**Product brief: closed-loop stepper motor, 110 mm frame**

**Who and why**
- Sold under an automation brand to builders of CNC, cutting and packaging machines.
- They want a strong three-phase stepper that can't lose its position unnoticed. Our drive is separate.
- 6,000 a year. Middle price: cost matters, but a field failure costs more.

**Performance**
- 20 N m holding; 14 N m running slowly; 2,000 rpm unloaded.
- 1.2 degree full step; 1,000-line position feedback.
- Holds at full current without a break in air of 40 °C.
- Takes 200 N across the shaft's end and 50 N along it.
- Needn't hold with the power off.

**Must fit**
- Machine plate: flat, 85 mm pilot bore, four M8 threads on a 132 mm circle.
- Coupling: 19 mm shaft standing out 39 mm, with a 6 x 6 x 30 key.
- Drive: 325 V bus from 230 V mains, 5.2 A rms a phase; 5 V supply and differential A and B feedback up to 100 kHz.
- Extension cables: four-way power plug, 15-way high-density D-sub.

**Room and mass**
- At most 270 mm behind the mounting face, within 125 mm square. The cable exit may reach 80 mm from the axis.
- At most 15 kg.

**Environment and safety**
- Dust and oil mist, no washing down.
- Insulation to IEC 60034; touchable metal earthed; leads survive tugging.

**Later**
- A shorter, weaker version should need little new tooling.

**Maker**
- A mid-sized motor factory with winding, machining and assembly. Suppliers cover sheet metal, forgings, plastics, castings, sintered parts, profiles, presswork, rubber, electronics and catalogue parts.

**Design reasoning**

**What 20 N m asks of a 110 mm frame**

The hard case is standing still at full current: most torque, most heat, no airflow of its own. Speed is the second case, because the bus voltage is fixed.

A 4:1 gearbox would cut the motor's torque to 5 N m. But 2,000 rpm at the output is then 8,000 rpm at the rotor, and 6.7 kHz in a 50-tooth motor instead of 1.7 kHz. I drive the shaft directly and use the length.

The rotor is 63.6 mm across with 148 mm of toothed iron. 20 N m over that surface is 20 / (2π x 0.0318² x 0.148), or about 21 kPa of tangential pull. That needs strong magnets and a small air gap.

**Four short magnets instead of one**

One magnet between two 80 mm cores would fill the same 164 mm. Its face is about 2,370 mm², and each core's surface about 16,000 mm². At 1.2 T in the magnet, the gap would average at most 0.18 T. Four magnets with 18.5 mm cores offer 3,700 mm² a core, and a ceiling of 0.77 T. So I use four neodymium rings, 60 x 24.2 x 4 mm, and eight cores, with like poles facing where the stacks meet.

North and south cores must be half a tooth pitch apart, 3.6 degrees. One sheet serves both: a tooth stands a quarter pitch beside the bore's tab, so a core turned over is offset by half a pitch. Six current states for each of 50 teeth give 300 steps of 1.2 degrees.

**Twelve poles and their winding**

Twelve poles carry four and three teeth in turn. The pole shoes are about 14 mm wide on 9 mm poles, so ready-made coils can't slide on. They are needle-wound, and a lane of 2.1 mm stays open between neighbouring coils.

Each phase has four coils of 27 turns in 0.95 mm wire. With 0.38 m a turn, 41 m of wire of 0.71 mm² has 1 ohm. Three phases at 5.2 A lose 81 W cold, and about 110 W hot.

Drawn polyester liners, moulded end insulators and wedges keep the winding off the iron. The wedge's web also parts the two phases in each slot.

**A round stack in a finned shell**

A bare stack clamped between the shields saves the housing. With its corners cut for the mounting bolts, it adds some 3 kg of iron to save about 0.9 kg of aluminium, and it leaves 328 sheet edges in the oil mist. I shrink a round stack into an extruded 6063 housing with fifteen fins a side. The same profile, cut shorter, serves the later motor.

The stack is 0.1 to 0.144 mm oversize. Aluminium outgrows steel by 0.079 mm at 90 °C, which leaves 0.021 mm in the loosest pair. In a 2.5 mm wall that presses at 0.7 MPa and, with friction of 0.15, holds about 280 N m. The 3 mm key only clocks the stack.

**Keeping a 0.2 mm gap open**

The bore is honed after shrinking. Both shield seats are then finished on a mandrel in that bore, so the shrink's distortion doesn't reach the bearings. Spigots have a nominal play of 0.01 mm. I estimate the rotor at worst 0.13 mm off centre with the magnets' pull; this needs measuring.

**Shaft and bearings**

The shaft is 303 stainless, since a magnetic one would bridge the poles. Its output keyway leaves a 15.5 mm core: 20 N m gives about 27 MPa in shear.

A 6204 in front locates the shaft. A 6203 behind slides in its seat under a 70 N wave washer, because housing and shaft grow apart by about 0.08 mm over 193 mm when 70 °C warmer. 200 N at the shaft's end puts 255 N on the front bearing, against a catalogue rating near 13 kN. It bends the shaft about 0.01 mm between the bearings.

**Case screws sunk below the mounting face**

The front shield takes the M8 bolts through 9 mm holes. Its own M5 screws sit in 7 mm notches. Washer and head take 6.2 mm, so they stay 0.8 mm under the mounting face. The housing's corners keep to a 55 mm radius, which lets the M8 heads past. A fin groove as deep as its neighbours, 2.5 mm, would leave only about 1.1 mm over each M5 thread in the housing. There it is 1 mm deep, which leaves at least 2 mm.

Both shields are gravity die cast in A356, which suits thick sections with turned seats. The thin encoder and exit covers are pressure die cast in A380. At 6,000 a year, dies beat milling from solid.

**Feedback behind the rear bearing**

An encoder with its own bearings would need a flexible coupling. A kit doesn't: its glass disc sits on a hub on the 8 mm shaft stub, and its read head screws to the rear shield. The disc has 0.6 mm on each side in the head, well over the shaft's heat growth. At 2,000 rpm, 1,000 lines make 33 kHz.

The head's two signals are single-ended, and the drive wants differential ones. A line driver on the encoder board makes the A and B pairs. It is rated to 125 °C, because the encoder can reach 90 °C. The JST GH plug beside it is rated to only 85 °C and must change; the read head's limit must be confirmed.

**Mains and signals through one exit**

Both leads leave under one cast cover. A rubber grommet with undersize ribbed bores seals them; behind it a nylon jaw and a rib of the cover bite 0.6 mm into each jacket from below and above, and take the pull.

A partition parts the mains cores from the encoder's, which stay in their screen under an insulating sleeve. The phase cores plug through a window in the rear shield onto the connection board. The earth core and the screen have separate lugs on the rear shield.

**Order of assembly and service**

1. Stack, insulate, wind, wedge, fit the connection board, varnish and bake.
2. Heat the housing to 150 °C, which opens it by 0.3 mm, and lower it over the stator. Finish bore and seats.
3. Bond and grind the rotor, and join it to the front shield and bearing. The shaft's circlip goes on through the seal's seat.
4. Guide the rotor in from the front, and screw the shield down. Add the rear shield with its wave washer.
5. Press in the seal; fit the key, encoder and leads; close the covers and stick on the warning label.

The encoder can be changed without drawing the rotor.

**Check against the brief**

- 20 N m holding, 14 N m running slowly: to be tested.
- 2,000 rpm unloaded: to be tested. At 20 N m for 5.2 A, the back-EMF there is about 270 V a phase, and the bus gives about 133 V. The drive must weaken the field, with roughly 1.2 A at an estimated 21 mH between leads. Torque falls steeply with speed. If the drive trips there, up to 660 V peak between leads can reach its 325 V bus; the buyer must confirm that it copes.
- 1.2 degree step and 1,000 lines: met. There is no index pulse.
- Continuous holding at 40 °C: to be tested. On a bracket that takes no heat I estimate 105 °C in the winding and 90 °C at frame and encoder. Stopped at a current peak, one phase carries 7.4 A and loses twice its share; its temperature must be worked out. The loosest shrink fit lets go not far above 105 °C, and there is no temperature sensor. Before release the fit needs more interference, or the winding a thermal switch. A frame at 90 °C burns the hand that touches it, so the encoder cover carries a hot-surface label, and the manual must tell machine builders to keep the motor out of reach, which the buyer has yet to accept.
- 200 N across, 50 N along: met in shaft and bearing. The side load bends the keyway's 15.5 mm core to about 17 MPa. Tripled for the notch, with the torque's 27 MPa, that makes about 150 MPa combined, against 303's fatigue strength near 240 MPa. Thrust with preload puts 120 N along the front bearing: about 400 N equivalent with the side load, against 13 kN. The gap under load is to be tested.
- Power off: no brake is fitted, as the brief allows.
- Plate and coupling: met but for the shaft's root, with an 85 mm h8 pilot, 131.9 mm bolt circle, and 19 mm shaft 39 mm out with a 6 x 6 x 30 key. The first 5.2 mm are 19.9 mm across, so the buyer must say whether 33.8 mm is enough for the coupling.
- Drive and extension cables: met in ways, ratings and signals. The plugs have four and 15 ways, and differential feedback runs at 33 kHz at most. A 300 V power plug would fall short of the 325 V bus, so I use a Mini-Fit Jr. rated 600 V. The brief names no type, so the buyer must still confirm that the extension cables take this one.
- Room: met, at 244 mm behind the face, 110 mm square, and 68.1 mm from the axis to the top of the exit cover, once the leads are untied and led away.
- Mass: met, at under 13 kg.
- Dust and oil mist: to be tested. The shaft has a lip seal, and the covers have gaskets.
- Insulation, earthing and tugging: to be tested. The earth path runs through bare joint faces.
- Shorter version: the housing profile, sheets, shields and covers carry over; its tooling is not costed.
- Volume and price: the processes suit 6,000 a year; price not costed.

design.py (build123d, millimetres) builds the pieces and their assembly, and ends with product, the parts list, where each made piece names the folder of its shop programs. Its other words: bodies: what moves as one, the first standing still; joins: how the copies of a body hold; joints: a tree, each at 0 in the pose drawn; flexible: thin and springy; cables: drawn only; order: each copy with the way it comes from, and how far; show: about six seconds of the product at work; stands: false if it is held, hung or bolted down; mounted: what a wall, door or bench holds; in_place: wound, tied or threaded where it sits; yearly: how many are made in a year; spec: the ratings, loads, sizes and flows of such a product; drives: what moves each axis; tolerances: datums, sizes and fits that matter, by piece. Part 1 of 3:

FILE: design.py
"""Closed-loop three-phase hybrid stepper motor: 110 mm frame, 20 N m, 1.2 degree step, 1,000-line encoder.

Shields, housing and shaft are built along their own z axis, with y up. Stations are measured from the
mounting face, positive toward the shaft's end.
"""
import math
from functools import cache

from build123d import *


# ---- Frame
FRAME = 110
BODY_LENGTH = 244
BLOCK = 70  # width of each finned side
CORNER_R = 55  # the recessed corners, which let the mounting bolts in
DRAFT, CORE_DRAFT = 1, 3  # die castings: outside, inside
STOCK = 1.3  # left on cast faces that are machined
CAST_R = 1.6  # inside corners
LEAD_IN = 0.5

# ---- Front shield
FRONT_LENGTH = 20
FLANGE_T, FLANGE_R = 12.5, 4
FLANGE_EDGE, FLANGE_DRAFT = 0.7, 1.5
MOUNT_SQUARE = 93.3  # for M8 bolts on a 132 mm circle
MOUNT_HOLE, MOUNT_CHAMFER = 9, 0.7
MOUNT_CORE = 6.8  # as cast
PILOT_D, PILOT_H = 85, 4  # h8
POCKET_IN_R, POCKET_OUT_R = 25.5, 39
POCKET_DEPTH = 9
POCKET_CORNER, POCKET_RIB = 3.5, 5
CASE_SCREW_R, CASE_SCREW_ANGLE = 56.5, 60
CASE_SCREW_D, CASE_HOLE = 5, 5.5
CASE_SCREW_L = 25
NOTCH_W, NOTCH_DEPTH = 12.5, 7  # the case screws' heads stay under the mounting face on an as-cast floor
SEAL_ID, SEAL_OD, SEAL_W = 20, 40, 7  # DIN 3760
SEAL_SEAT_DEPTH, SEAL_SHOULDER_D = 7.3, 36
FRONT_BEARING = (20, 47, 14, 28.6)  # 6204: bore, outside, width, inner ring
FRONT_BEARING_Z, BEARING_RELIEF_D = -7, 42
FRONT_BEARING_SEAT = FRONT_BEARING[1] - 0.01  # tight on the outer ring
CIRCLIP_T, CIRCLIP_PLAY = 1.75, 0.05  # DIN 472
CIRCLIP_GROOVE_D, CIRCLIP_GROOVE_W = 49.5, 1.85
SHAFT_CLIP_T = 1.2  # DIN 471
SHAFT_GROOVE_D, SHAFT_GROOVE_W = 19, 1.3
FRONT_HUB_D, FRONT_HUB_Z = 55, -26.5
SHIELD_ROOM_D, FRONT_FLOOR_Z = 97, -9  # room for the coil ends
SPIGOT_H, SPIGOT_PLAY = 3.5, 0.01
NOSE_D, NOSE_GAP = 101.5, 0.5  # the front spigot runs on as the stator's stop

# ---- Housing
HOUSING_LENGTH = 180
SHELL_R = 53.5
FIN_W, FIN_PITCH = 1.6, 5.5
FINS_A_SIDE = 4  # over the round shell, each side of the middle fin
BOSS_GROOVES = 3  # over the screw bosses
BOSS_FIN_PITCH, BOSS_GROOVE_DEPTH = 4, 2.5
SCREW_GROOVE_DEPTH = 1  # right over the case screws' threads
FLUTES, FLUTE_MIDDLE = 4, 49
FLUTE_D, FLUTE_PITCH = 1.2, 2
CORNER_FLUTE_D, CORNER_FLUTE_ANGLE = 1.4, 2.75
PROFILE_R = 0.4
STATOR_SEAT_D = 102
FRONT_SEAT_D, REAR_SEAT_D = 103, 101  # H6, finished true to the stator's bore after the stator is shrunk in
FRONT_SEAT_DEPTH = 5
SEAT_RELIEF_D, SEAT_RELIEF_W = 102.6, 3  # run-out for the hone
STATOR_KEY_W, STATOR_KEY_ANGLE = 3, 125  # DIN 6880 square: clocks the stator as it goes in
KEY_GROOVE_PLAY = 0.3
CASE_TAP_DEPTH = 14
CASE_DRILL_D, CASE_DRILL_DEPTH = 4.2, 17
REAR_Z = -FRONT_LENGTH - HOUSING_LENGTH

# ---- Rear shield and encoder cover, measured rearward from the housing's end
REAR_BLOCK_T, REAR_LENGTH = 11.5, 20
LOBE_W, LOBE_SQUARE = 43.5, 83.5
WAIST_R, LOBE_EDGE = 50.5, 1.8
PLATFORM_D, PLATFORM_H = 91, 2.5  # carries the encoder and centres its cover
REAR_BEARING = (17, 40, 12, 24.4)  # 6203
REAR_BEARING_AT = 1
WAVE_OD, WAVE_ID = 39.6, 33.2
WAVE_T, WAVE_H = 0.5, 1.9  # 70 N, free height 3.55
REAR_HUB_D, REAR_HUB_AT = 47, -SPIGOT_H
REAR_FLOOR_AT, REAR_SHAFT_HOLE = 17, 16
ROOM_STEP, ROOM_STEP_AT = 1.5, 5.7  # the room narrows behind the end insulator
INNER_BOSS_D, INNER_BOSS_AT = 8, 12
COVER_GASKET_T, COVER_GASKET_SET = 1, 0.8  # free and squeezed
COVER_AT = REAR_LENGTH + COVER_GASKET_SET
COVER_H = 16.2
COVER_BOSS_W, COVER_BOSS_R = 7, 42.5  # the screw bosses reach in over the platform
REGISTER_PLAY, REGISTER_DEPTH = 0.05, PLATFORM_H - COVER_GASKET_SET
COVER_WALL, COVER_TOP_T = 3, 2
DOME_R, DOME_TOP_R = 42, 37  # raised middle
DOME_H = BODY_LENGTH + REAR_Z - COVER_AT - COVER_H
COVER_SCREW_R = 50
COVER_SCREW_L = 25
COVER_CORE_D = (2.8, 3.9)  # screw holes as cast
LABEL_R, LABEL_T = 22, 0.2  # hot-surface warning, on the raised middle
M3_CLEAR, M3_DRILL = 3.4, 2.5
M4_CLEAR, M4_DRILL = 4.5, 3.3
M3_TAP_DEPTH, M3_DRILL_DEPTH = 5.5, 6.5
COVER_TAP_DEPTH, COVER_DRILL_DEPTH = 9.5, 11
PAD_Y = 53.5  # the flat under the cable exit cover
ROOF_T, ROOF_CHANNEL_W = 7.8, 20  # thick under the exit cover's screws
WINDOW_L, WINDOW_W = 22, 10  # in the platform, for the phase plug
WINDOW_R, WINDOW_CORNER = 36.3, 3
WIRE_NOTCH_W, WIRE_NOTCH_L = 17, 9
WIRE_NOTCH_R, WIRE_NOTCH_DEPTH = 3, 4.5
EARTH_AT, EARTH_ANGLE = (-34, -9), 85  # M4, and the way its lug points
SCREEN_AT, SCREEN_ANGLE = (22, 31), 170  # the same for the encoder lead's screen
EARTH_TAP_DEPTH, EARTH_DRILL_DEPTH = 7.5, 8.7

# ---- Cable exit cover, grommet and lead clamp
EXIT_W, EXIT_L, EXIT_H = 37, 32, 13
EXIT_TOP_W, EXIT_FOOT_H = 24, 5
EXIT_BACK_SLOPE, EXIT_WALL = 5, 2
EXIT_FRONT_AT = 1
EXIT_SCREW_X, EXIT_SCREW_AT = 14.5, (7.5, 24)
EXIT_SCREW_L, EXIT_NOTCH_W = 10, 6.2
EXIT_BOSS_WALL, EXIT_STOP_D = 1.5, 5.2
EXIT_SEAT_H = 3.8  # under the screws' heads
EXIT_GASKET_T, EXIT_GASKET_SET = 2, 1.6  # free and squeezed: it takes up the step between the two flats
GASKET_PLAY = 0.3  # round the lead clamp
EXIT_Y = PAD_Y + EXIT_GASKET_SET
GROMMET_W, GROMMET_L = 18.8, 8.5
GROMMET_H = EXIT_H - EXIT_WALL
GROMMET_FLANGE_W, GROMMET_FLANGE_T = 21.4, 1.3
GROMMET_FLANGE_AT = 2.5
GROMMET_SQUEEZE, GROMMET_SIDE_SQUEEZE = 1.2, 0.3
BORE_SQUEEZE, RIB_SQUEEZE = 0.3, 0.8  # under the leads' diameters
GROMMET_RIBS = 3
ENCODER_LEAD_D, ENCODER_LEAD_X = 7.5, -4
POWER_LEAD_D, POWER_LEAD_X = 6.3, 4.6
LEAD_H = GROMMET_H / 2
POWER_CORE_D, SIGNAL_CORE_D = 1.9, 1
SIGNAL_SLEEVE_D = 4  # glass-silicone, 4 kV, over the encoder's cores and their screen
JAW_FROM, JAW_T = 9.2, 3  # behind the exit cover's front
JAW_BITE, JAW_RELIEF = 0.6, 0.2  # into each jacket from above and from below, and clear of its sides
JAW_GAP = 0.1
CLAMP_W, CLAMP_L, CLAMP_FOOT_T = 18.4, 9.8, 1.5
CLAMP_PEG_D, CLAMP_PEG_H = 2.3, 2.5
CLAMP_PEGS, CLAMP_HOLE_DEPTH = [(-6, 16.5), (5, 16.5)], 3  # x, and behind the housing
PARTITION_X, PARTITION_T = 0.6, 1.2  # between the mains cores and the encoder's

# ---- Stator
SHEET_T = 0.5
STACK_LENGTH, STACK_FRONT_Z = 164, -29
STACK_REAR_Z = STACK_FRONT_Z - STACK_LENGTH
STATOR_OD = STATOR_SEAT_D + 0.1
STATOR_BAND, STATOR_SEAT_BAND = [0, 0.022], [-0.022, 0]
STATOR_BORE = 64
POLES, FIRST_POLE = 12, 225
POLE_W = 9
SHOE_BACK, YOKE_FLAT = 35, 44
TOOTH_W, STATOR_TOOTH_H = 1.3, 1.3  # teeth and slots with sharp corners
TOOTH_FLANK = 25  # stator and rotor teeth widen from their tips to their roots
WIDE_POLE_PITCH, NARROW_POLE_PITCH = 6.9, 7.2  # four teeth and three teeth in turn
STACK_HOLE_D, STACK_HOLE_R = 2, 46.5
STACK_HOLE_ANGLES = (0, 150, 210)  # uneven, so that the insulators fit one way only
KEY_NOTCH_W, KEY_NOTCH_ANGLE = STATOR_KEY_W + 0.1, 180 - STATOR_KEY_ANGLE - FIRST_POLE
LINER_T, LINER_FOLD_R = 0.5, 0.25
LINER_CUFF, LINER_LIP = 3.7, 7.6  # with the insulator's bars, 4 mm of creepage from the winding to the iron
WEDGE_T, WEDGE_PLAY = 0.5, 0.3
INSULATOR_OD, INSULATOR_H = 95, 12
INSULATOR_WEB_T, INSULATOR_WALL = 2, 1.3
INSULATOR_BAR_H = 4
INSULATOR_FLANGE_W, INSULATOR_FLANGE_T = 13, 1.8
INSULATOR_PLAY = 0.1
PEG_D, PEG_H = 1.8, 3
LAND_W, LAND_H = 4, 2.2  # carry the connection board, with room for its solder joints
BOARD_PEG_D, BOARD_PEG_HOLE = 1.4, 1.5
BOARD_PEG_R, BOARD_PEG_ANGLES = 34, (105, 225)
WIRE_D, TURNS = 0.95, 27  # four coils in series a phase, in star: 2 ohm and 21 mH between leads, 7.3 A/mm2
COIL_IN, COIL_OUT = 36, 43.4
COIL_BUILD_IN, COIL_BUILD_OUT = 3.5, 5.2  # leaves a lane for the winding needle between the two coils of a slot
FILM_T, FILM_ID, FILM_OD = 0.3, 73, 93

# ---- Rotor
AIR_GAP = 0.2
ROTOR_OD = STATOR_BORE - 2 * AIR_GAP
ROTOR_TEETH = 50  # six steps a tooth: 1.2 degrees
ROTOR_GAP_W, ROTOR_TOOTH_H = 2.7, 1.7
ROTOR_STACKS, CORE_LENGTH = 4, 18.5
MAGNET_OD, MAGNET_ID, MAGNET_T = 60, 24.2, 4
CORE_SEAT_D, CORE_SEAT_REAR_Z = 24, -193.5
CORE_BORE = CORE_SEAT_D + 0.04  # bonded
CORE_KEYWAY_DEPTH = 1.8
CORE_TAB_W, CORE_TAB_H = 5.9, 1.5  # every core is bonded with its tab against the same flank of the keyway, which clocks it within 0.2 degrees
CORE_HOLE_D, CORE_HOLE_R, CORE_HOLE_ANGLE = 3, 20, 45  # stacking holes: to one side of the tab on north cores, to the other on south cores
FRONT_SPACER_D, REAR_SPACER_D = 28, 26
SPACER_PLAY = 0.05

# ---- Shaft
SHAFT_D, SHAFT_OUT = 19, 39
SHAFT_STEP_Z, SHAFT_CHAMFER = 5.2, 0.5
KEY_W, KEY_H, KEY_L = 6, 6, 30  # DIN 6885 A
KEYWAY_DEPTH, KEY_SET_BACK = 3.5, 0.5
KEYWAY_W = KEY_W - 0.03  # P9: the key is tight between its flanks
CENTRE_D, CENTRE_CONE_D, CENTRE_DEPTH = 1.6, 3.35, 4  # DIN 332 A
JOURNAL_FIT = 0.01  # tight in the bearings
SEAL_TRACK_D = SEAL_ID - 0.1  # the front bearing passes over it without touching
NECK_D, NECK_Z = 12, -213.5
STUB_D, STUB_Z = 8, -222
SHAFT_END_Z = -231.5
STUB_FLAT_DEPTH, STUB_FLAT_L = 0.5, 6

# ---- Encoder, measured rearward from the platform
ENCODER_AT = REAR_LENGTH + PLATFORM_H
HUB_AT = 0.5  # set on a feeler gauge, which centres the disc in the read head
HUB_D, HUB_L = 16, 9
HUB_FLANGE_D, HUB_FLANGE_T = 21, 3.8
HUB_BORE = STUB_D + 0.02
HUB_SCREW_AT, HUB_CHAMFER = 6.3, 0.3
DISC_D, DISC_T = 50.8, 0.6
DISC_BORE = HUB_D + 0.4  # clear of the hub at any temperature; the disc is centred by its track
HEAD_FROM, HEAD_TO = 17, 37.8
HEAD_W, HEAD_H = 15.2, 10.2
HEAD_EAR_W, HEAD_GAP = 26.7, 1.8
HEAD_HOLE_X, HEAD_HOLE_PITCH, HEAD_HOLE_D = 25.2, 21, 2.7
HEAD_PIN_X, HEAD_PIN_PITCH = 35.5, 2.54
HEAD_SCREW_L, HEAD_TAP_DEPTH = 16, 6  # M2.5
HEAD_DRILL, HEAD_DRILL_DEPTH = 2.05, 8
BOARD_FROM, BOARD_TO = 1, 39
BOARD_T, BOARD_W, BOARD_CORNER = 1.6, 40, 4
SOCKET_AT = (11, 17)
SOCKET_W, SOCKET_L, SOCKET_H = 10.75, 4.05, 4.25  # JST GH, six ways
PLUG_FIT = 0.04
DRIVER_AT = (16, 0)
DRIVER_W, DRIVER_L, DRIVER_H = 3.9, 9.9, 1.75  # SO-16
DRIVER_SPAN, DRIVER_PITCH, DRIVER_LIFT = 6, 1.27, 0.15

# ---- Connection board
RING_IN_R, RING_OUT_R = 30, 44
RING_PAD_R, RING_PAD_HOLE = 34.5, 1.6
RING_AT = REAR_Z - STACK_REAR_Z + INSULATOR_H + LAND_H
START_PADS = {"V": 180, "W": 210, "U": 240}  # angles, each between two flanges of the insulator
STAR_PADS = {"V": 270, "W": 300, "U": 330}
HEADER_R, HEADER_ANGLE = 35, 135  # Micro-Fit 3.0, five ways with the second and fourth left out
HEADER_PITCH, HEADER_WAYS = 3, 5
HEADER_PINS = {"U": 2 * HEADER_PITCH, "W": 0, "V": -2 * HEADER_PITCH}
HEADER_L, HEADER_W, HEADER_H = 18.65, 3.9, 9.9
HEADER_PIN_W, HEADER_PIN_H = 0.64, 8
HEADER_PIN_HOLE, HEADER_TAIL = 1.02, 3.2
HEADER_PEG_X, HEADER_PEG_Y, HEADER_PEG_HOLE = 9, -1.96, 1.27
PHASE_PLUG_L, PHASE_PLUG_H = 15.85, 7
PHASE_SILO_W, PHASE_SILO_L = 2.4, 7
CONTACT_D, CONTACT_TO = 1.5, 12
CATCH_H, CATCH_AT = 0.7, 7
PHASE_POLES = {"U": (1, 4, 7, 10), "W": (2, 5, 8, 11), "V": (3, 6, 9, 12)}

# ---- Plugs
DSUB_W, DSUB_T, DSUB_FLANGE_T = 33, 15.6, 2.3
DSUB_SCREW_PITCH = 25  # DE-15
HOOD_L, HOOD_W, HOOD_T = 24, 18, 14.8
BARREL_D, BARREL_L = 8.4, 18
RELIEF_D, RELIEF_L = 11.5, 12.5
SHELL_W, SHELL_T, SHELL_L = 17.7, 9, 5.9  # D-sub shell E
KNOB_D, KNOB_L, KNOB_FLUTES = 7.8, 16, 20
THUMB_D = 2.8  # 4-40 UNC
POWER_PLUG_W, POWER_PLUG_L = 9.6, 13
SILO_W, SILO_L, SILO_PITCH = 3.6, 10, 4.2
SLEEVE_D, SLEEVE_L = 7.8, 21
TIE_BUNDLE, TIE_W, TIE_T = 16.4, 3, 1
TIE_HEAD = (5.5, 5, 4)

# ---- Washers and lug, as fitted
SPRING_WASHER_T, TOOTHED_WASHER_T, LUG_T = 1.2, 0.8, 0.75
LUG_BARREL, LUG_REACH = 3.3, 11

ON_Z = (Align.CENTER, Align.CENTER, Align.MIN)
UNDER_Z = (Align.CENTER, Align.CENTER, Align.MAX)


def polar(radius, angle):
    return radius * math.cos(math.radians(angle)), radius * math.sin(math.radians(angle))


def turned(point, angle):
    c, s = polar(1, angle)
    return point[0] * c - point[1] * s, point[0] * s + point[1] * c


def slope(angle):
    return math.tan(math.radians(angle))


MOUNT_HOLES = [turned((MOUNT_SQUARE / 2, MOUNT_SQUARE / 2), 90 * k) for k in range(4)]
FRONT_SCREWS = [polar(CASE_SCREW_R, CASE_SCREW_ANGLE + 90 * k) for k in range(4)]
REAR_SCREWS = [(-x, y) for x, y in FRONT_SCREWS]  # the same four bosses, from behind
COVER_SCREWS = [polar(COVER_SCREW_R, 45 + 90 * k) for k in range(4)]
HEAD_SCREWS = [(HEAD_HOLE_X, side * HEAD_HOLE_PITCH / 2) for side in (-1, 1)]
HEAD_PINS = [(HEAD_PIN_X, k * HEAD_PIN_PITCH) for k in range(-2, 3)]
EXIT_SCREWS = [(side * EXIT_SCREW_X, at) for at in EXIT_SCREW_AT for side in (-1, 1)]
LUG_SCREWS = [EARTH_AT, SCREEN_AT]
LEADS = [(ENCODER_LEAD_X, ENCODER_LEAD_D), (POWER_LEAD_X, POWER_LEAD_D)]
CIRCLIP_Z = FRONT_BEARING_Z - FRONT_BEARING[2]
CIRCLIP_FLANK_Z = CIRCLIP_Z - CIRCLIP_PLAY - CIRCLIP_T
NOSE_Z = STACK_FRONT_Z + NOSE_GAP
REAR_SEAT_FLOOR = REAR_BEARING_AT + REAR_BEARING[2] + WAVE_H
STATOR_SEAT_DEPTH = -FRONT_LENGTH - STACK_REAR_Z
KEY_FROM = SHAFT_OUT - KEY_SET_BACK - KEY_L
FRONT_SPACER_L = CIRCLIP_Z - STACK_FRONT_Z
REAR_SPACER_L = CORE_SEAT_REAR_Z - REAR_Z + REAR_BEARING_AT


def half_section(*points, rounds=()):
    """A closed outline of (radius, z) for revolving; rounds: (radius, z, fillet) of corners to round."""
    with BuildSketch(Plane.XZ) as section:
        with BuildLine():
            Polyline(*points, close=True)
        make_face()
        for r, z, size in rounds:
            fillet(section.vertices().sort_by_distance((r, z, 0))[0], size)
    return section.sketch


def drafted(sketch, amount, angle):
    """The sketch extruded along z with its walls leaning in by the angle."""
    way = (0, 0, math.copysign(1, amount))
    solids = []
    for face in sketch.faces():
        with BuildPart() as block:
            extrude(face, amount=abs(amount), dir=way)
            draft(block.faces().filter_by(lambda f: abs(f.normal_at().Z) < 0.5), Plane(face.center(), z_dir=way), angle)
        solids += block.solids()
    return solids


def cast_step(radius, base, height):
    """A round step on the face at z = base, drafted, with a fillet at its foot."""
    foot, under = radius + abs(height) * slope(CORE_DRAFT), base - math.copysign(1, height)
    with BuildPart() as step:
        revolve(half_section((0, under), (foot + CAST_R, under), (foot + CAST_R, base), (foot, base), (radius, base + height), (0, base + height),
                             rounds=[(foot, base, CAST_R)]), Axis.Z)
    return step.part


def tapped_hole(d, tap_depth, drill_d, drill_depth):
    """Half section of a blind tapped hole under z = 0, ending in the drill's point."""
    return half_section((0, 0), (d / 2, 0), (d / 2, -tap_depth), (drill_d / 2, -tap_depth), (drill_d / 2, -drill_depth),
                        (0, -drill_depth - drill_d / 2 * slope(20)))


@cache
def tap(d, tap_depth, drill_d, drill_depth):
    with BuildPart() as hole:
        revolve(tapped_hole(d, tap_depth, drill_d, drill_depth), Axis.Z)
    return hole.part


@cache
def blind_hole(d, depth):
    with BuildPart() as hole:
        revolve(half_section((0, 0), (d / 2, 0), (d / 2, -depth), (0, -depth - d / 2 * slope(20))), Axis.Z)
    return hole.part


def cross_outline(plane, grow=0.0, edge=0.8):
    """The housing's envelope: four sides and four round corners."""
    with BuildSketch(plane) as outline:
        Circle(CORNER_R + grow)
        Rectangle(2 * WAIST_R, 2 * WAIST_R, mode=Mode.INTERSECT)
        RectangleRounded(FRAME + 2 * grow, BLOCK + 2 * grow, edge)
        RectangleRounded(BLOCK + 2 * grow, FRAME + 2 * grow, edge)
    return outline.sketch


def lobed_outline(at, plane):
    """Four flat lobes and four screw lobes on a round waist, as drafted at that distance behind the housing."""
    lean = at * slope(DRAFT)
    with BuildSketch(plane) as outline:
        Circle(CORNER_R - lean)
        Rectangle(LOBE_SQUARE - 2 * lean, LOBE_SQUARE - 2 * lean, mode=Mode.INTERSECT)
        Circle(WAIST_R - lean)
        Rectangle(FRAME - 2 * lean, LOBE_W - 2 * lean)
        Rectangle(LOBE_W - 2 * lean, FRAME - 2 * lean)
        fillet(outline.vertices(), LOBE_EDGE)
    return outline.sketch


# ================================================================ Frame


@cache
def front_shield_casting():
    face, back = STOCK, -FRONT_LENGTH - STOCK
    with BuildPart() as casting:
        # Flange plate, parted at its back
        with BuildSketch(Plane.XY.offset(-FLANGE_T), mode=Mode.PRIVATE) as plate:
            RectangleRounded(FRAME, FRAME, FLANGE_R)
        add(drafted(plate.sketch, FLANGE_T + face, FLANGE_DRAFT))
        # Notches for the case screws, open to the edge
        with BuildSketch(Plane.XY.offset(-NOTCH_DEPTH), mode=Mode.PRIVATE) as notches:
            with Locations(*[Location((x, y), 90 * k) for k, (x, y) in enumerate(FRONT_SCREWS)]):
                with Locations((0, NOTCH_W / 2)):
                    SlotCenterToCenter(NOTCH_W, NOTCH_W, rotation=90)
        add(drafted(notches.sketch, FLANGE_T, -CORE_DRAFT), mode=Mode.SUBTRACT)
        chamfer(casting.faces().sort_by(Axis.Z)[-1].edges(), FLANGE_EDGE + STOCK)
        # Collar, with the outline of the housing
        add(drafted(cross_outline(Plane.XY.offset(-FLANGE_T)), back + FLANGE_T, FLANGE_DRAFT))
        # Pilot in front, spigot and bearing hub behind
        pilot_r, spigot_r, spigot_z = PILOT_D / 2 + STOCK, FRONT_SEAT_D / 2 + 1, NOSE_Z - STOCK
        add(cast_step(pilot_r, face, PILOT_H))
        add(cast_step(spigot_r, back, spigot_z - back))
        floor_out = SHIELD_ROOM_D / 2 - (FRONT_FLOOR_Z - spigot_z) * slope(CORE_DRAFT)
        floor_in = FRONT_HUB_D / 2 + (FRONT_FLOOR_Z - FRONT_HUB_Z) * slope(CORE_DRAFT)
        revolve(half_section((0, spigot_z), (SHIELD_ROOM_D / 2, spigot_z), (floor_out, FRONT_FLOOR_Z), (0, FRONT_FLOOR_Z),
                             rounds=[(floor_out, FRONT_FLOOR_Z, CAST_R)]), Axis.Z, mode=Mode.SUBTRACT)
        revolve(half_section((0, FRONT_HUB_Z - STOCK), (FRONT_HUB_D / 2, FRONT_HUB_Z - STOCK), (floor_in, FRONT_FLOOR_Z),
                             (floor_in + 4, FRONT_FLOOR_Z), (floor_in + 4, FRONT_FLOOR_Z + 1), (0, FRONT_FLOOR_Z + 1),
                             rounds=[(floor_in, FRONT_FLOOR_Z, CAST_R)]), Axis.Z)
        # Four pockets between diagonal ribs
        with BuildSketch(Plane.XY.offset(face + PILOT_H), mode=Mode.PRIVATE) as pockets:
            Circle(POCKET_OUT_R)
            Circle(POCKET_IN_R, mode=Mode.SUBTRACT)
            for angle in (45, -45):
                Rectangle(FRAME, POCKET_RIB, rotation=angle, mode=Mode.SUBTRACT)
            fillet(pockets.vertices().filter_by(lambda v: min(abs(v.X), abs(v.Y)) > 1), POCKET_CORNER)
        add(drafted(pockets.sketch, -POCKET_DEPTH - STOCK, CORE_DRAFT), mode=Mode.SUBTRACT)
        floors = casting.faces().filter_by(Plane.XY).filter_by_position(Axis.Z, PILOT_H - POCKET_DEPTH - 0.1, PILOT_H - POCKET_DEPTH + 0.1)
        fillet(floors.edges(), CAST_R)
        # Cored seats and mounting holes
        seal_r, seat_r, neck_r = SEAL_OD / 2 - STOCK, FRONT_BEARING[1] / 2 - STOCK, SEAL_SHOULDER_D / 2 - STOCK
        seal_z, seat_z = PILOT_H - SEAL_SEAT_DEPTH + STOCK, FRONT_BEARING_Z - STOCK
        revolve(half_section((0, face + PILOT_H), (seal_r + 0.15, face + PILOT_H), (seal_r - 0.25, seal_z), (neck_r, seal_z), (neck_r - 0.3, seat_z),
                             (seat_r - 0.5, seat_z), (seat_r + 0.2, FRONT_HUB_Z - STOCK), (0, FRONT_HUB_Z - STOCK),
                             rounds=[(seat_r - 0.5, seat_z, CAST_R), (seal_r - 0.25, seal_z, CAST_R)]), Axis.Z, mode=Mode.SUBTRACT)
        with Locations(*[(x, y, -FLANGE_T) for x, y in MOUNT_HOLES]):
            Cone(MOUNT_CORE / 2 - 0.6, MOUNT_CORE / 2, FLANGE_T + face, align=ON_Z, mode=Mode.SUBTRACT)
    return casting.part


def make_front_shield():
    seal_r, seat_r, spigot_r, nose_r = SEAL_OD / 2, FRONT_BEARING_SEAT / 2, (FRONT_SEAT_D - SPIGOT_PLAY) / 2, NOSE_D / 2
    seal_z, spigot_z, groove_z = PILOT_H - SEAL_SEAT_DEPTH, -FRONT_LENGTH - SPIGOT_H, CIRCLIP_FLANK_Z + CIRCLIP_GROOVE_W
    with BuildPart() as shield:
        add(front_shield_casting())
        # Turned: face, pilot, seal seat, bearing seat, circlip groove, hub end, nose, spigot and collar face
        revolve(half_section(
            (FRAME, 0), (PILOT_D / 2, 0), (PILOT_D / 2, PILOT_H - LEAD_IN), (PILOT_D / 2 - LEAD_IN, PILOT_H),
            (seal_r + LEAD_IN, PILOT_H), (seal_r, PILOT_H - 2 * LEAD_IN), (seal_r, seal_z), (SEAL_SHOULDER_D / 2, seal_z),
            (SEAL_SHOULDER_D / 2, FRONT_BEARING_Z + 0.5), (BEARING_RELIEF_D / 2, FRONT_BEARING_Z + 0.5), (BEARING_RELIEF_D / 2, FRONT_BEARING_Z),
            (seat_r, FRONT_BEARING_Z), (seat_r, groove_z), (CIRCLIP_GROOVE_D / 2, groove_z), (CIRCLIP_GROOVE_D / 2, CIRCLIP_FLANK_Z), (seat_r, CIRCLIP_FLANK_Z),
            (seat_r, FRONT_HUB_Z + LEAD_IN), (seat_r + LEAD_IN, FRONT_HUB_Z), (FRONT_HUB_D / 2 + 2, FRONT_HUB_Z), (FRONT_HUB_D / 2 + 2, NOSE_Z),
            (nose_r - LEAD_IN, NOSE_Z), (nose_r, NOSE_Z + LEAD_IN), (nose_r, spigot_z - spigot_r + nose_r), (spigot_r, spigot_z),
            (spigot_r, -FRONT_LENGTH), (FRAME, -FRONT_LENGTH),
            (FRAME, -2 * FRONT_LENGTH), (0, -2 * FRONT_LENGTH), (0, 2 * PILOT_H), (FRAME, 2 * PILOT_H)), Axis.Z, mode=Mode.SUBTRACT)
        with Locations(*MOUNT_HOLES):
            CounterSinkHole(MOUNT_HOLE / 2, MOUNT_HOLE / 2 + MOUNT_CHAMFER, FRONT_LENGTH, 90)
        with Locations(*FRONT_SCREWS):
            Hole(CASE_HOLE / 2, 2 * FRONT_LENGTH)
    return shield.part


@cache
def housing_profile():
    """The outside of the extrusion: fifteen fins a side, fluted flanks and fluted corners."""
    top = FRAME / 2
    with BuildSketch() as grooves:
        with Locations((0, top)):
            with GridLocations(FIN_PITCH, 1, 2 * FINS_A_SIDE, 1):
                Rectangle(FIN_PITCH - FIN_W, 20)
        Circle(SHELL_R, mode=Mode.SUBTRACT)
        with Locations(*[(side * (FINS_A_SIDE * FIN_PITCH + BOSS_GROOVES * BOSS_FIN_PITCH / 2), top) for side in (-1, 1)]):
            with GridLocations(BOSS_FIN_PITCH, 1, BOSS_GROOVES, 1):
                Rectangle(BOSS_FIN_PITCH - FIN_W, 2 * BOSS_GROOVE_DEPTH)
        # The groove over the case screw is shallower, and leaves a wall outside the thread
        with Locations((FRONT_SCREWS[0][0], top - SCREW_GROOVE_DEPTH)):
            Rectangle(BOSS_FIN_PITCH, BOSS_GROOVE_DEPTH, align=(Align.CENTER, Align.MAX), mode=Mode.SUBTRACT)
    with BuildSketch() as profile:
        add(cross_outline(Plane.XY, edge=PROFILE_R))
        with PolarLocations(0, 4):
            add(grooves.sketch, mode=Mode.SUBTRACT)
        fillet(profile.vertices().filter_by(lambda v: min(abs(v.X), abs(v.Y)) < BLOCK / 2 - 1), PROFILE_R)
        with PolarLocations(FLUTE_MIDDLE, 4):
            with GridLocations(FLUTE_PITCH, BLOCK, FLUTES, 2):
                Circle(FLUTE_D / 2, mode=Mode.SUBTRACT)
        with Locations(*[polar(CORNER_R, 45 + 90 * k + n * CORNER_FLUTE_ANGLE) for k in range(4) for n in (-1, 0, 1)]):
            Circle(CORNER_FLUTE_D / 2, mode=Mode.SUBTRACT)
    return profile.sketch


def key_groove():
    """Extruded in the bore, for the stator's key."""
    with BuildSketch() as groove:
        with Locations(Location(polar(STATOR_SEAT_D / 2, STATOR_KEY_ANGLE), STATOR_KEY_ANGLE)):
            RectangleRounded(STATOR_KEY_W + 2 * KEY_GROOVE_PLAY, STATOR_KEY_W + KEY_GROOVE_PLAY, PROFILE_R)
    return groove.sketch


def make_housing():
    """z = 0 is the front end."""
    front_r, seat_r, rear_r, relief_z = FRONT_SEAT_D / 2, STATOR_SEAT_D / 2, REAR_SEAT_D / 2, SEAT_RELIEF_W - STATOR_SEAT_DEPTH
    with BuildPart() as housing:
        extrude(housing_profile(), amount=-HOUSING_LENGTH)
        extrude(key_groove(), amount=-HOUSING_LENGTH, mode=Mode.SUBTRACT)
        revolve(half_section((0, 0), (front_r + LEAD_IN, 0), (front_r, -LEAD_IN), (front_r, -FRONT_SEAT_DEPTH),
                             (seat_r, seat_r - front_r - FRONT_SEAT_DEPTH), (seat_r, relief_z), (SEAT_RELIEF_D / 2, relief_z),
                             (SEAT_RELIEF_D / 2, -STATOR_SEAT_DEPTH), (rear_r, -STATOR_SEAT_DEPTH),
                             (rear_r, LEAD_IN - HOUSING_LENGTH), (rear_r + LEAD_IN, -HOUSING_LENGTH), (0, -HOUSING_LENGTH)), Axis.Z, mode=Mode.SUBTRACT)
        with Locations(*FRONT_SCREWS, *[Location((x, y, -HOUSING_LENGTH), (180, 0, 0)) for x, y in FRONT_SCREWS]):
            add(tap(CASE_SCREW_D, CASE_TAP_DEPTH, CASE_DRILL_D, CASE_DRILL_DEPTH), mode=Mode.SUBTRACT)
    return housing.part


@cache
def rear_shield_casting():
    """z = 0 is the face on the housing, and z runs rearward."""
    face, back = -STOCK, REAR_LENGTH + STOCK
    with BuildPart() as casting:
        add(drafted(cross_outline(Plane.XY.offset(face), STOCK * slope(DRAFT), 1.5), REAR_BLOCK_T - face, DRAFT))
        add(drafted(lobed_outline(REAR_BLOCK_T, Plane.XY.offset(REAR_BLOCK_T)), back - REAR_BLOCK_T, DRAFT))
        platform_r, spigot_r, spigot_z = PLATFORM_D / 2 + STOCK, REAR_SEAT_D / 2 + STOCK, face - SPIGOT_H
        revolve(half_section((0, back), (platform_r + PLATFORM_H, back), (platform_r, back + PLATFORM_H), (0, back + PLATFORM_H)), Axis.Z)
        add(cast_step(spigot_r, face, -SPIGOT_H))
        # Room for the coil ends, round the bearing hub
        step_r = SHIELD_ROOM_D / 2 - (ROOM_STEP_AT - spigot_z) * slope(CORE_DRAFT)
        floor_out = step_r - ROOM_STEP - (REAR_FLOOR_AT - ROOM_STEP_AT - ROOM_STEP) * slope(CORE_DRAFT)
        floor_in = REAR_HUB_D / 2 + (REAR_FLOOR_AT - REAR_HUB_AT) * slope(CORE_DRAFT)
        revolve(half_section((SHIELD_ROOM_D / 2, spigot_z), (step_r, ROOM_STEP_AT), (step_r - ROOM_STEP, ROOM_STEP_AT + ROOM_STEP),
                             (floor_out, REAR_FLOOR_AT), (floor_in, REAR_FLOOR_AT), (REAR_HUB_D / 2, spigot_z),
                             rounds=[(floor_out, REAR_FLOOR_AT, CAST_R), (floor_in, REAR_FLOOR_AT, CAST_R)]), Axis.Z, mode=Mode.SUBTRACT)
        # Bosses for the read head's screws and the two lugs
        with Locations(*[(x, y, INNER_BOSS_AT) for x, y in (*HEAD_SCREWS, *LUG_SCREWS)]):
            Cone(INNER_BOSS_D / 2, INNER_BOSS_D / 2 + 0.5, REAR_FLOOR_AT - INNER_BOSS_AT + 1, align=ON_Z)
        # Cored bearing seat
        seat_r = REAR_BEARING[1] / 2 - STOCK
        revolve(half_section((0, REAR_HUB_AT - STOCK), (seat_r + 0.2, REAR_HUB_AT - STOCK), (seat_r - 0.4, REAR_SEAT_FLOOR - STOCK), (0, REAR_SEAT_FLOOR - STOCK),
                             rounds=[(seat_r - 0.4, REAR_SEAT_FLOOR - STOCK, CAST_R)]), Axis.Z, mode=Mode.SUBTRACT)
    return casting.part


def pad_plane(at=0.0):
    """The flat on top of a rear piece whose z = 0 lies that far behind the housing; its y runs forward."""
    return Plane((0, PAD_Y, -at), x_dir=(1, 0, 0), z_dir=(0, 1, 0))


def make_rear_shield():
    seat_r, spigot_r = REAR_BEARING[1] / 2, (REAR_SEAT_D - SPIGOT_PLAY) / 2
    with BuildPart() as shield:
        add(rear_shield_casting())
        # Turned: face, spigot, hub end, bearing seat, shaft hole, platform and back
        revolve(half_section(
            (FRAME, 0), (spigot_r, 0), (spigot_r, LEAD_IN - SPIGOT_H), (spigot_r - LEAD_IN, -SPIGOT_H),
            (seat_r + LEAD_IN, REAR_HUB_AT), (seat_r, REAR_HUB_AT + LEAD_IN), (seat_r, REAR_SEAT_FLOOR),
            (REAR_SHAFT_HOLE / 2, REAR_SEAT_FLOOR), (REAR_SHAFT_HOLE / 2, ENCODER_AT), (PLATFORM_D / 2 - LEAD_IN, ENCODER_AT),
            (PLATFORM_D / 2, ENCODER_AT - LEAD_IN), (PLATFORM_D / 2, REAR_LENGTH), (FRAME, REAR_LENGTH),
            (FRAME, 2 * REAR_LENGTH), (0, 2 * REAR_LENGTH), (0, -2 * SPIGOT_H), (FRAME, -2 * SPIGOT_H)), Axis.Z, mode=Mode.SUBTRACT)
        with Locations(*REAR_SCREWS):
            Hole(CASE_HOLE / 2, REAR_LENGTH)
        with Locations(*[(x, y, REAR_LENGTH) for x, y in COVER_SCREWS]):
            add(tap(4, COVER_TAP_DEPTH, M4_DRILL, COVER_DRILL_DEPTH), mode=Mode.SUBTRACT)
        with Locations(*[(x, y, ENCODER_AT) for x, y in HEAD_SCREWS]):
            add(tap(2.5, HEAD_TAP_DEPTH, HEAD_DRILL, HEAD_DRILL_DEPTH), mode=Mode.SUBTRACT)
        with Locations(*[(x, y, ENCODER_AT) for x, y in LUG_SCREWS]):
            add(tap(4, EARTH_TAP_DEPTH, M4_DRILL, EARTH_DRILL_DEPTH), mode=Mode.SUBTRACT)
        with BuildSketch(Plane.XY.offset(REAR_FLOOR_AT - 1)):
            with Locations(Location(polar(WINDOW_R, HEADER_ANGLE), HEADER_ANGLE)):
                RectangleRounded(WINDOW_W, WINDOW_L, WINDOW_CORNER)  # the phase plug goes in here
        extrude(amount=REAR_LENGTH, mode=Mode.SUBTRACT)
        # Flat for the exit cover, its front screws, and the holes for the lead clamp's pegs
        split(bisect_by=pad_plane(), keep=Keep.BOTTOM)
        with Locations(pad_plane()):
            with Locations(*[(x, -at) for x, at in EXIT_SCREWS[:2]]):
                add(tap(3, M3_TAP_DEPTH, M3_DRILL, M3_DRILL_DEPTH), mode=Mode.SUBTRACT)
            with Locations(*[(x, -at) for x, at in CLAMP_PEGS]):
                add(blind_hole(M3_DRILL, CLAMP_HOLE_DEPTH), mode=Mode.SUBTRACT)
    return shield.part


@cache
def cover_room():
    """The inside of the encoder cover at its rim."""
    lean = COVER_AT * slope(DRAFT)
    across, lobe = FRAME - 2 * lean - 2 * COVER_WALL, LOBE_W - 2 * lean - 2 * COVER_WALL
    with BuildSketch() as room:
        Circle(WAIST_R - lean - COVER_WALL)
        Rectangle(across, lobe)
        Rectangle(lobe, across / 2, align=(Align.CENTER, Align.MAX))
        Rectangle(lobe, PAD_Y - ROOF_T, align=(Align.CENTER, Align.MIN))  # the roof takes two screws of the exit cover
        Rectangle(ROOF_CHANNEL_W, PAD_Y - COVER_WALL, align=(Align.CENTER, Align.MIN))
        with PolarLocations(COVER_BOSS_R, 4, 45):
            Rectangle(COVER_SCREW_R - COVER_BOSS_R, COVER_BOSS_W, align=(Align.MIN, Align.CENTER), mode=Mode.SUBTRACT)
        fillet(room.vertices(), 1.3)
    return room.sketch


@cache
def encoder_cover_casting():
    """z = 0 is the rim."""
    ceiling = COVER_H - COVER_TOP_T
    with BuildPart() as casting:
        add(drafted(lobed_outline(COVER_AT, Plane.XY), COVER_H, DRAFT))
        fillet(casting.faces().sort_by(Axis.Z)[-1].edges(), 1.2)
        revolve(half_section((0, ceiling), (DOME_R + CAST_R, ceiling), (DOME_R + CAST_R, COVER_H), (DOME_R, COVER_H), (DOME_TOP_R, COVER_H + DOME_H),
                             (0, COVER_H + DOME_H), rounds=[(DOME_R, COVER_H, CAST_R), (DOME_TOP_R, COVER_H + DOME_H, 3)]), Axis.Z)
        add(drafted(cover_room(), ceiling, CORE_DRAFT - DRAFT), mode=Mode.SUBTRACT)
        fillet(casting.faces().filter_by(Plane.XY).filter_by_position(Axis.Z, ceiling - 0.1, ceiling + 0.1).edges(), 0.8)
        revolve(half_section((0, ceiling), (DOME_R - 1.5, ceiling), (DOME_TOP_R - 1.5, ceiling + DOME_H), (0, ceiling + DOME_H),
                             rounds=[(DOME_TOP_R - 1.5, ceiling + DOME_H, 1.5)]), Axis.Z, mode=Mode.SUBTRACT)
        with Locations(*COVER_SCREWS):
            Cone(COVER_CORE_D[0] / 2, COVER_CORE_D[1] / 2, COVER_H, align=ON_Z, mode=Mode.SUBTRACT)
    return casting.part


def make_encoder_cover():
    pad = pad_plane(COVER_AT)
    with BuildPart() as cover:
        add(encoder_cover_casting())
        # The bosses centre the cover on the platform, and land on it when the gasket is squeezed
        Cylinder((PLATFORM_D + REGISTER_PLAY) / 2, REGISTER_DEPTH, align=ON_Z, mode=Mode.SUBTRACT)
        with Locations(*COVER_SCREWS):
            Hole(M4_CLEAR / 2, 2 * COVER_H)
        split(bisect_by=pad, keep=Keep.BOTTOM)
        with Locations(pad):
            with Locations(*[(x, -at) for x, at in EXIT_SCREWS[2:]]):
                add(tap(3, M3_TAP_DEPTH, M3_DRILL, M3_DRILL_DEPTH), mode=Mode.SUBTRACT)
        with BuildSketch(pad):
            with Locations((0, -COVER_AT)):
                RectangleRounded(WIRE_NOTCH_W, 2 * WIRE_NOTCH_L, WIRE_NOTCH_R)  # open to the rim, so that the plugged leads are laid in
        extrude(amount=-WIRE_NOTCH_DEPTH, mode=Mode.SUBTRACT)
    return cover.part


def make_warning_label():
    """A triangle with its point up; the print isn't drawn."""
    with BuildPart() as label:
        with BuildSketch() as outline:
            Polygon(*[polar(LABEL_R, a) for a in (90, 210, 330)], align=None)
            fillet(outline.vertices(), 2)
        extrude(amount=LABEL_T)
    return label.part


def make_cover_gasket():
    with BuildPart() as gasket:
        extrude(lobed_outline(COVER_AT, Plane.XY), amount=COVER_GASKET_T)
        split(bisect_by=pad_plane(), keep=Keep.BOTTOM)
        with BuildSketch():
            Circle(PLATFORM_D / 2 + 0.3)
            with Locations(*COVER_SCREWS):
                Circle(M4_CLEAR / 2)
        extrude(amount=COVER_GASKET_T, mode=Mode.SUBTRACT)
    return gasket.part


def exit_body(wall):
    """The exit cover's outside, or with a wall its inside; y = 0 is its front, and y runs forward."""
    half, top, length, high = EXIT_W / 2 - wall, EXIT_TOP_W / 2 - wall / 2, EXIT_L - wall, EXIT_H - wall
    foot, lean = EXIT_FOOT_H - wall / 3, slope(CORE_DRAFT if wall else FLANGE_DRAFT)
    with BuildPart() as body:
        with BuildSketch(Plane.XZ):
            Polygon((-half, 0), (half, 0), (half - foot * lean, foot), (top, high), (-top, high), (foot * lean - half, foot), align=None)
        extrude(amount=EXIT_L)
        with BuildSketch(Plane.YZ):
            knee = high - EXIT_BACK_SLOPE + wall / 2
            Polygon((-length, 0), (-wall, 0), (-wall - high * lean, high), (EXIT_BACK_SLOPE - wall / 2 - length, high), (knee * lean - length, knee), align=None)
        extrude(amount=EXIT_W, both=True, mode=Mode.INTERSECT)
    return body.part


EXIT_SCREW_SPOTS = [(x, EXIT_FRONT_AT - at) for x, at in EXIT_SCREWS]


def exit_notches(plane, width):
    with BuildSketch(plane) as notches:
        with Locations(*[(x + math.copysign(5, x), y) for x, y in EXIT_SCREW_SPOTS]):
            SlotCenterToCenter(10, width)
    return notches.sketch


def jaw_seats(way):
    """The seats of one jaw of the lead clamp, seen along the leads: way is 1 for the upper jaw and -1 for the lower."""
    with BuildSketch(Plane.XZ) as seats:
        for x, d in LEADS:
            with Locations((x, LEAD_H - way * (JAW_BITE + JAW_RELIEF))):
                Circle(d / 2 + JAW_RELIEF)
    return seats.sketch


def exit_ribs():
    """The upper jaw of the lead clamp, and behind it the partition between the two leads' cores."""
    back = -JAW_FROM - JAW_T
    with BuildPart() as partition:
        with BuildSketch(Plane.XZ):
            with Locations((PARTITION_X, 0)):
                Trapezoid(PARTITION_T + 2 * EXIT_H * slope(CORE_DRAFT), EXIT_H, 90 - CORE_DRAFT, rotation=180, align=(Align.CENTER, Align.MAX))
        extrude(amount=EXIT_L)
        with BuildSketch(Plane.YZ):
            Polygon((-EXIT_L, 0), (back - 2, 0), (back + 1.5, EXIT_H), (-EXIT_L, EXIT_H), align=None)
        extrude(amount=EXIT_W, both=True, mode=Mode.INTERSECT)
    with BuildPart() as ribs:
        with BuildSketch(Plane.XY.offset(LEAD_H + JAW_GAP / 2), mode=Mode.PRIVATE) as jaw:
            with Locations((0, -JAW_FROM)):
                Rectangle(EXIT_W, JAW_T, align=(Align.CENTER, Align.MAX))
        add(drafted(jaw.sketch, LEAD_H + 1, -CORE_DRAFT))
        extrude(jaw_seats(1), amount=EXIT_L, mode=Mode.SUBTRACT)
        add(partition.part)
    return ribs.part


@cache
def exit_cover_room():
    with BuildPart() as room:
        add(exit_body(EXIT_WALL))
        fillet(room.edges().filter_by_position(Axis.Z, 0.1, EXIT_H), 0.8)
        add(drafted(exit_notches(Plane.XY, EXIT_NOTCH_W + 2 * EXIT_BOSS_WALL), EXIT_H, -CORE_DRAFT), mode=Mode.SUBTRACT)  # screw bosses
        with BuildSketch(mode=Mode.PRIVATE) as webs:
            with GridLocations(GROMMET_FLANGE_W + EXIT_W / 4 + 0.6, 1, 2, 1):
                Rectangle(EXIT_W / 4, EXIT_SCREW_AT[0] - EXIT_FRONT_AT, align=(Align.CENTER, Align.MAX))  # tie the front bosses to the wall
        add(drafted(webs.sketch, EXIT_H, -CORE_DRAFT), mode=Mode.SUBTRACT)
        add(exit_ribs(), mode=Mode.SUBTRACT)
        with BuildSketch():
            Rectangle(GROMMET_W, 2 * EXIT_WALL + 5)  # mouth for the grommet
        extrude(amount=GROMMET_H, taper=CORE_DRAFT)
    return room.part


def make_exit_cover():
    with BuildPart() as cover:
        add(exit_body(0))
        fillet(cover.edges().filter_by_position(Axis.Z, 0.1, EXIT_H + 1), 0.6)
        add(exit_cover_room(), mode=Mode.SUBTRACT)
        add(drafted(exit_notches(Plane.XY.offset(EXIT_SEAT_H), EXIT_NOTCH_W), EXIT_H, -CORE_DRAFT), mode=Mode.SUBTRACT)
        with Locations(*EXIT_SCREW_SPOTS):
            Cylinder(EXIT_STOP_D / 2, EXIT_GASKET_SET, align=UNDER_Z)  # feet through the gasket, which set its squeeze
            Hole(M3_CLEAR / 2, EXIT_H)
            Cone(M3_CLEAR / 2, M3_CLEAR / 2 + EXIT_SEAT_H * slope(CORE_DRAFT), EXIT_SEAT_H, align=ON_Z, mode=Mode.SUBTRACT)
    return cover.part

def make_exit_gasket():
    with BuildPart() as gasket:
        with BuildSketch():
            RectangleRounded(EXIT_W, EXIT_L, 1, align=(Align.CENTER, Align.MAX))
            with Locations((0, GASKET_PLAY - JAW_FROM)):  # round the lead clamp and the notch; the inner plugs and lugs pass through it
                RectangleRounded(CLAMP_W + 2 * GASKET_PLAY, COVER_AT + WIRE_NOTCH_L - EXIT_FRONT_AT - JAW_FROM + GASKET_PLAY, 1,
                                 align=(Align.CENTER, Align.MAX), mode=Mode.SUBTRACT)
            with Locations(*EXIT_SCREW_SPOTS):
                Circle(EXIT_STOP_D / 2 + 0.2, mode=Mode.SUBTRACT)
        extrude(amount=EXIT_GASKET_T)
    return gasket.part


def make_lead_grommet():
    """Seals both jackets with its ribbed bores, squeezed by the cover's front screws. z runs inward from its outer end."""
    with BuildPart() as grommet:
        # The flange is caught between the cover's wall and its bosses
        for width, at, length in ((GROMMET_W + 2 * GROMMET_SIDE_SQUEEZE, 0, GROMMET_L), (GROMMET_FLANGE_W, GROMMET_FLANGE_AT, GROMMET_FLANGE_T)):
            with BuildSketch(Plane.XY.offset(at)) as section:
                Trapezoid(width, GROMMET_H + GROMMET_SQUEEZE, 90 - CORE_DRAFT)
                fillet(section.vertices(), 0.5)
            extrude(amount=length)
        pitch = GROMMET_L / GROMMET_RIBS
        for x, d in LEADS:
            bore, rib = (d - BORE_SQUEEZE) / 2, (d - RIB_SQUEEZE) / 2
            ribs = [(r, (k + share) * pitch) for k in range(GROMMET_RIBS) for r, share in ((bore, 0.2), (rib, 0.4), (rib, 0.6), (bore, 0.8))]
            way = revolve(half_section((0, 0), (bore, 0), *ribs, (bore, GROMMET_L), (0, GROMMET_L)), Axis.Z, mode=Mode.PRIVATE)
            with Locations((x, 0)):
                add(way, mode=Mode.SUBTRACT)
    return grommet.part


def make_lead_clamp():
    """The lower jaw of the cord grip, pegged to the rear shield; it has the exit cover's coordinates."""
    floor = -EXIT_GASKET_SET
    with BuildPart() as clamp:
        for length, high in ((CLAMP_L, CLAMP_FOOT_T), (JAW_T, LEAD_H - JAW_GAP / 2 - floor)):
            with BuildSketch(Plane.XY.offset(floor)):
                with Locations((0, -JAW_FROM)):
                    RectangleRounded(CLAMP_W, length, 0.8, align=(Align.CENTER, Align.MAX))
            extrude(amount=high, taper=DRAFT)
        extrude(jaw_seats(-1), amount=EXIT_L, mode=Mode.SUBTRACT)
        with Locations(*[(x, EXIT_FRONT_AT - at, floor) for x, at in CLAMP_PEGS]):
            Cylinder(CLAMP_PEG_D / 2, CLAMP_PEG_H, align=UNDER_Z)
        chamfer(clamp.edges().group_by(Axis.Z)[0], 0.3)
    return clamp.part


# ================================================================ Stator


def slot_corners(inset=0.0):
    """Corners of the winding slot that lies on +x, from shoe to yoke and back."""
    half = 180 / POLES
    yoke = YOKE_FLAT - inset
    side = [turned(p, -half) for p in ((SHOE_BACK + inset, POLE_W / 2 + inset), (yoke, POLE_W / 2 + inset))]
    return [*side, (yoke / math.cos(math.radians(half)), 0), *[(x, -y) for x, y in reversed(side)]]


@cache
def stator_slot():
    """The slot on +x, with its mouth between the outer teeth of two poles."""
    flank, half = 1.5 * WIDE_POLE_PITCH, 180 / POLES
    edge = [turned((u, u * slope(flank) + TOOTH_W / 2 / math.cos(math.radians(flank))), -half) for u in (STATOR_BORE / 2 - 2, SHOE_BACK)]
    with BuildSketch() as slot:
        Polygon(*edge, *slot_corners(), *[(x, -y) for x, y in reversed(edge)], align=None)
    return slot.sketch


@cache
def stator_bore(d=STATOR_BORE):
    """The bore with the gaps between the pole teeth."""
    r = STATOR_BORE / 2
    with BuildSketch() as bore:
        Circle(d / 2)
        for first, pitch, gaps in ((0, WIDE_POLE_PITCH, (-1, 0, 1)), (360 / POLES, NARROW_POLE_PITCH, (-1.5, -0.5, 0.5, 1.5))):
            angles = [first + k * 720 / POLES + n * pitch for k in range(POLES // 2) for n in gaps]
            with Locations(*[Location(polar(r, a), a) for a in angles]):
                Trapezoid(r * math.radians(pitch) - TOOTH_W + 2 * STATOR_TOOTH_H * slope(TOOTH_FLANK), 2 * STATOR_TOOTH_H, 90 - TOOTH_FLANK, rotation=-90)
    return bore.sketch


def key_notch():
    with BuildSketch() as notch:
        with Locations(Location(polar(STATOR_SEAT_D / 2, KEY_NOTCH_ANGLE), KEY_NOTCH_ANGLE)):
            Rectangle(STATOR_KEY_W, KEY_NOTCH_W)
    return notch.sketch


def make_stator_lamination():
    """A four-tooth pole lies on +x."""
    with BuildPart() as lamination:
        with BuildSketch():
            Circle(STATOR_OD / 2)
            add(stator_bore(), mode=Mode.SUBTRACT)
            with PolarLocations(0, POLES, 180 / POLES):
                add(stator_slot(), mode=Mode.SUBTRACT)
            with Locations(*[polar(STACK_HOLE_R, a) for a in STACK_HOLE_ANGLES]):
                Circle(STACK_HOLE_D / 2, mode=Mode.SUBTRACT)  # for the stacking pins, then the insulators' pegs
            add(key_notch(), mode=Mode.SUBTRACT)
        extrude(amount=SHEET_T)
    return lamination.part


def make_stator_key():
    with BuildPart() as key:
        with BuildSketch():
            RectangleRounded(STATOR_KEY_W, STATOR_KEY_W, 0.2)
        extrude(amount=STACK_LENGTH)
    return key.part


def liner_line(inset):
    lip = turned((SHOE_BACK + inset, LINER_LIP), -180 / POLES)
    return [lip, *slot_corners(inset), (lip[0], -lip[1])]


def make_slot_liner():
    with BuildPart() as liner:
        with BuildSketch():
            with BuildLine():
                outer, inner = liner_line(0), liner_line(LINER_T)
                FilletPolyline(*outer, radius=LINER_FOLD_R + LINER_T)
                FilletPolyline(*inner, radius=LINER_FOLD_R)
                Line(outer[0], inner[0])
                Line(outer[-1], inner[-1])
            make_face()
        extrude(amount=STACK_LENGTH + 2 * LINER_CUFF, dir=(0, 0, 1))
    return liner.part


def make_slot_wedge():
    """Lies on the liner's lips and shuts the slot's mouth after winding; its web parts the two phases in the slot."""
    half, edge = 180 / POLES, POLE_W / 2 + LINER_T + WEDGE_PLAY
    sides = []
    for level in (SHOE_BACK + LINER_T, SHOE_BACK + LINER_T + WEDGE_T):
        x, y = turned((level, edge), -half)
        sides.append([(x, y), (level / math.cos(math.radians(half)), 0), (x, -y)])
    web_from, web_to = sides[0][1][0], slot_corners(LINER_T)[2][0] - WEDGE_PLAY
    with BuildPart() as wedge:
        with BuildSketch():
            Polygon(*sides[1], *reversed(sides[0]), align=None)
            with Locations((web_from, 0)):
                Rectangle(web_to - web_from, WEDGE_T, align=(Align.MIN, Align.CENTER))
        extrude(amount=STACK_LENGTH + 2 * LINER_CUFF)
    return wedge.part


def make_end_insulator():
    """z = 0 lies on the stack, and a pole on +x."""
    rim_in, flange_back = YOKE_FLAT + INSULATOR_PLAY, SHOE_BACK - INSULATOR_PLAY
    bar_r, bar_l, bar_w = (flange_back + rim_in) / 2, rim_in - flange_back, POLE_W - 2 * INSULATOR_PLAY
    flange_r = flange_back - INSULATOR_FLANGE_T / 2
    with BuildPart() as insulator:
        Cylinder(INSULATOR_OD / 2, INSULATOR_WEB_T, align=ON_Z)
        with BuildSketch():
            RegularPolygon(rim_in + INSULATOR_WALL + 0.1, POLES, major_radius=False, rotation=180 / POLES)
        extrude(amount=INSULATOR_H, taper=0.5)
        with BuildSketch():
            RegularPolygon(rim_in, POLES, major_radius=False, rotation=180 / POLES)
        extrude(amount=INSULATOR_H, taper=-0.5, mode=Mode.SUBTRACT)
        # The wire turns over these bars, which are hollow underneath
        with BuildSketch():
            with PolarLocations(bar_r, POLES):
                Rectangle(bar_l + 1, bar_w)
        extrude(amount=INSULATOR_BAR_H, taper=0.5)
        with BuildSketch():
            with PolarLocations(bar_r, POLES):
                RectangleRounded(bar_l - 1, bar_w - 2 * INSULATOR_WALL, 0.8)
        extrude(amount=INSULATOR_BAR_H - INSULATOR_WALL - 0.3, taper=DRAFT, mode=Mode.SUBTRACT)
        # A flange on each shoe keeps the coil out of the bore, and every second one carries the connection board
        with BuildSketch():
            with PolarLocations(flange_r, POLES):
                Rectangle(INSULATOR_FLANGE_T, INSULATOR_FLANGE_W)
        extrude(amount=INSULATOR_H, taper=0.5)
        with BuildSketch(Plane.XY.offset(INSULATOR_H)):
            with PolarLocations(flange_r, POLES // 2):
                Rectangle(INSULATOR_FLANGE_T - 2 * INSULATOR_H * slope(0.5), LAND_W)
        extrude(amount=LAND_H, taper=0.5)
        with Locations(*[polar(STACK_HOLE_R, a) for a in STACK_HOLE_ANGLES]):
            Cylinder(PEG_D / 2, PEG_H, align=UNDER_Z)
        with Locations(*[(*polar(BOARD_PEG_R, a - FIRST_POLE), INSULATOR_H + LAND_H) for a in BOARD_PEG_ANGLES]):
            Cylinder(BOARD_PEG_D / 2, BOARD_T + 0.8, align=ON_Z)
    return insulator.part


def make_coil():
    """The winding on the pole that lies on +x, drawn as one body."""
    window_w, window_l = POLE_W + 2 * LINER_T + 0.1, STACK_LENGTH + 2 * INSULATOR_BAR_H
    with BuildPart() as coil:
        for at, build in ((COIL_IN, COIL_BUILD_IN), (COIL_OUT, COIL_BUILD_OUT)):
            with BuildSketch(Plane.YZ.offset(at)):
                RectangleRounded(window_w + 2 * build, window_l + 2 * build, build + 0.4)
        loft(ruled=True)
        with BuildSketch(Plane.YZ.offset(COIL_IN)):
            RectangleRounded(window_w, window_l, 0.4)
        extrude(amount=COIL_OUT - COIL_IN, mode=Mode.SUBTRACT)
    return coil.part


def make_insulating_ring():
    with BuildPart() as ring:
        with BuildSketch():
            Circle(FILM_OD / 2)
            Circle(FILM_ID / 2, mode=Mode.SUBTRACT)
        extrude(amount=FILM_T)
    return ring.part


def on_header(x, y=0.0):
    """A point of the phase header, on the connection board; its latch, on +y, faces outward."""
    return turned((x, HEADER_R + y), HEADER_ANGLE - 90)
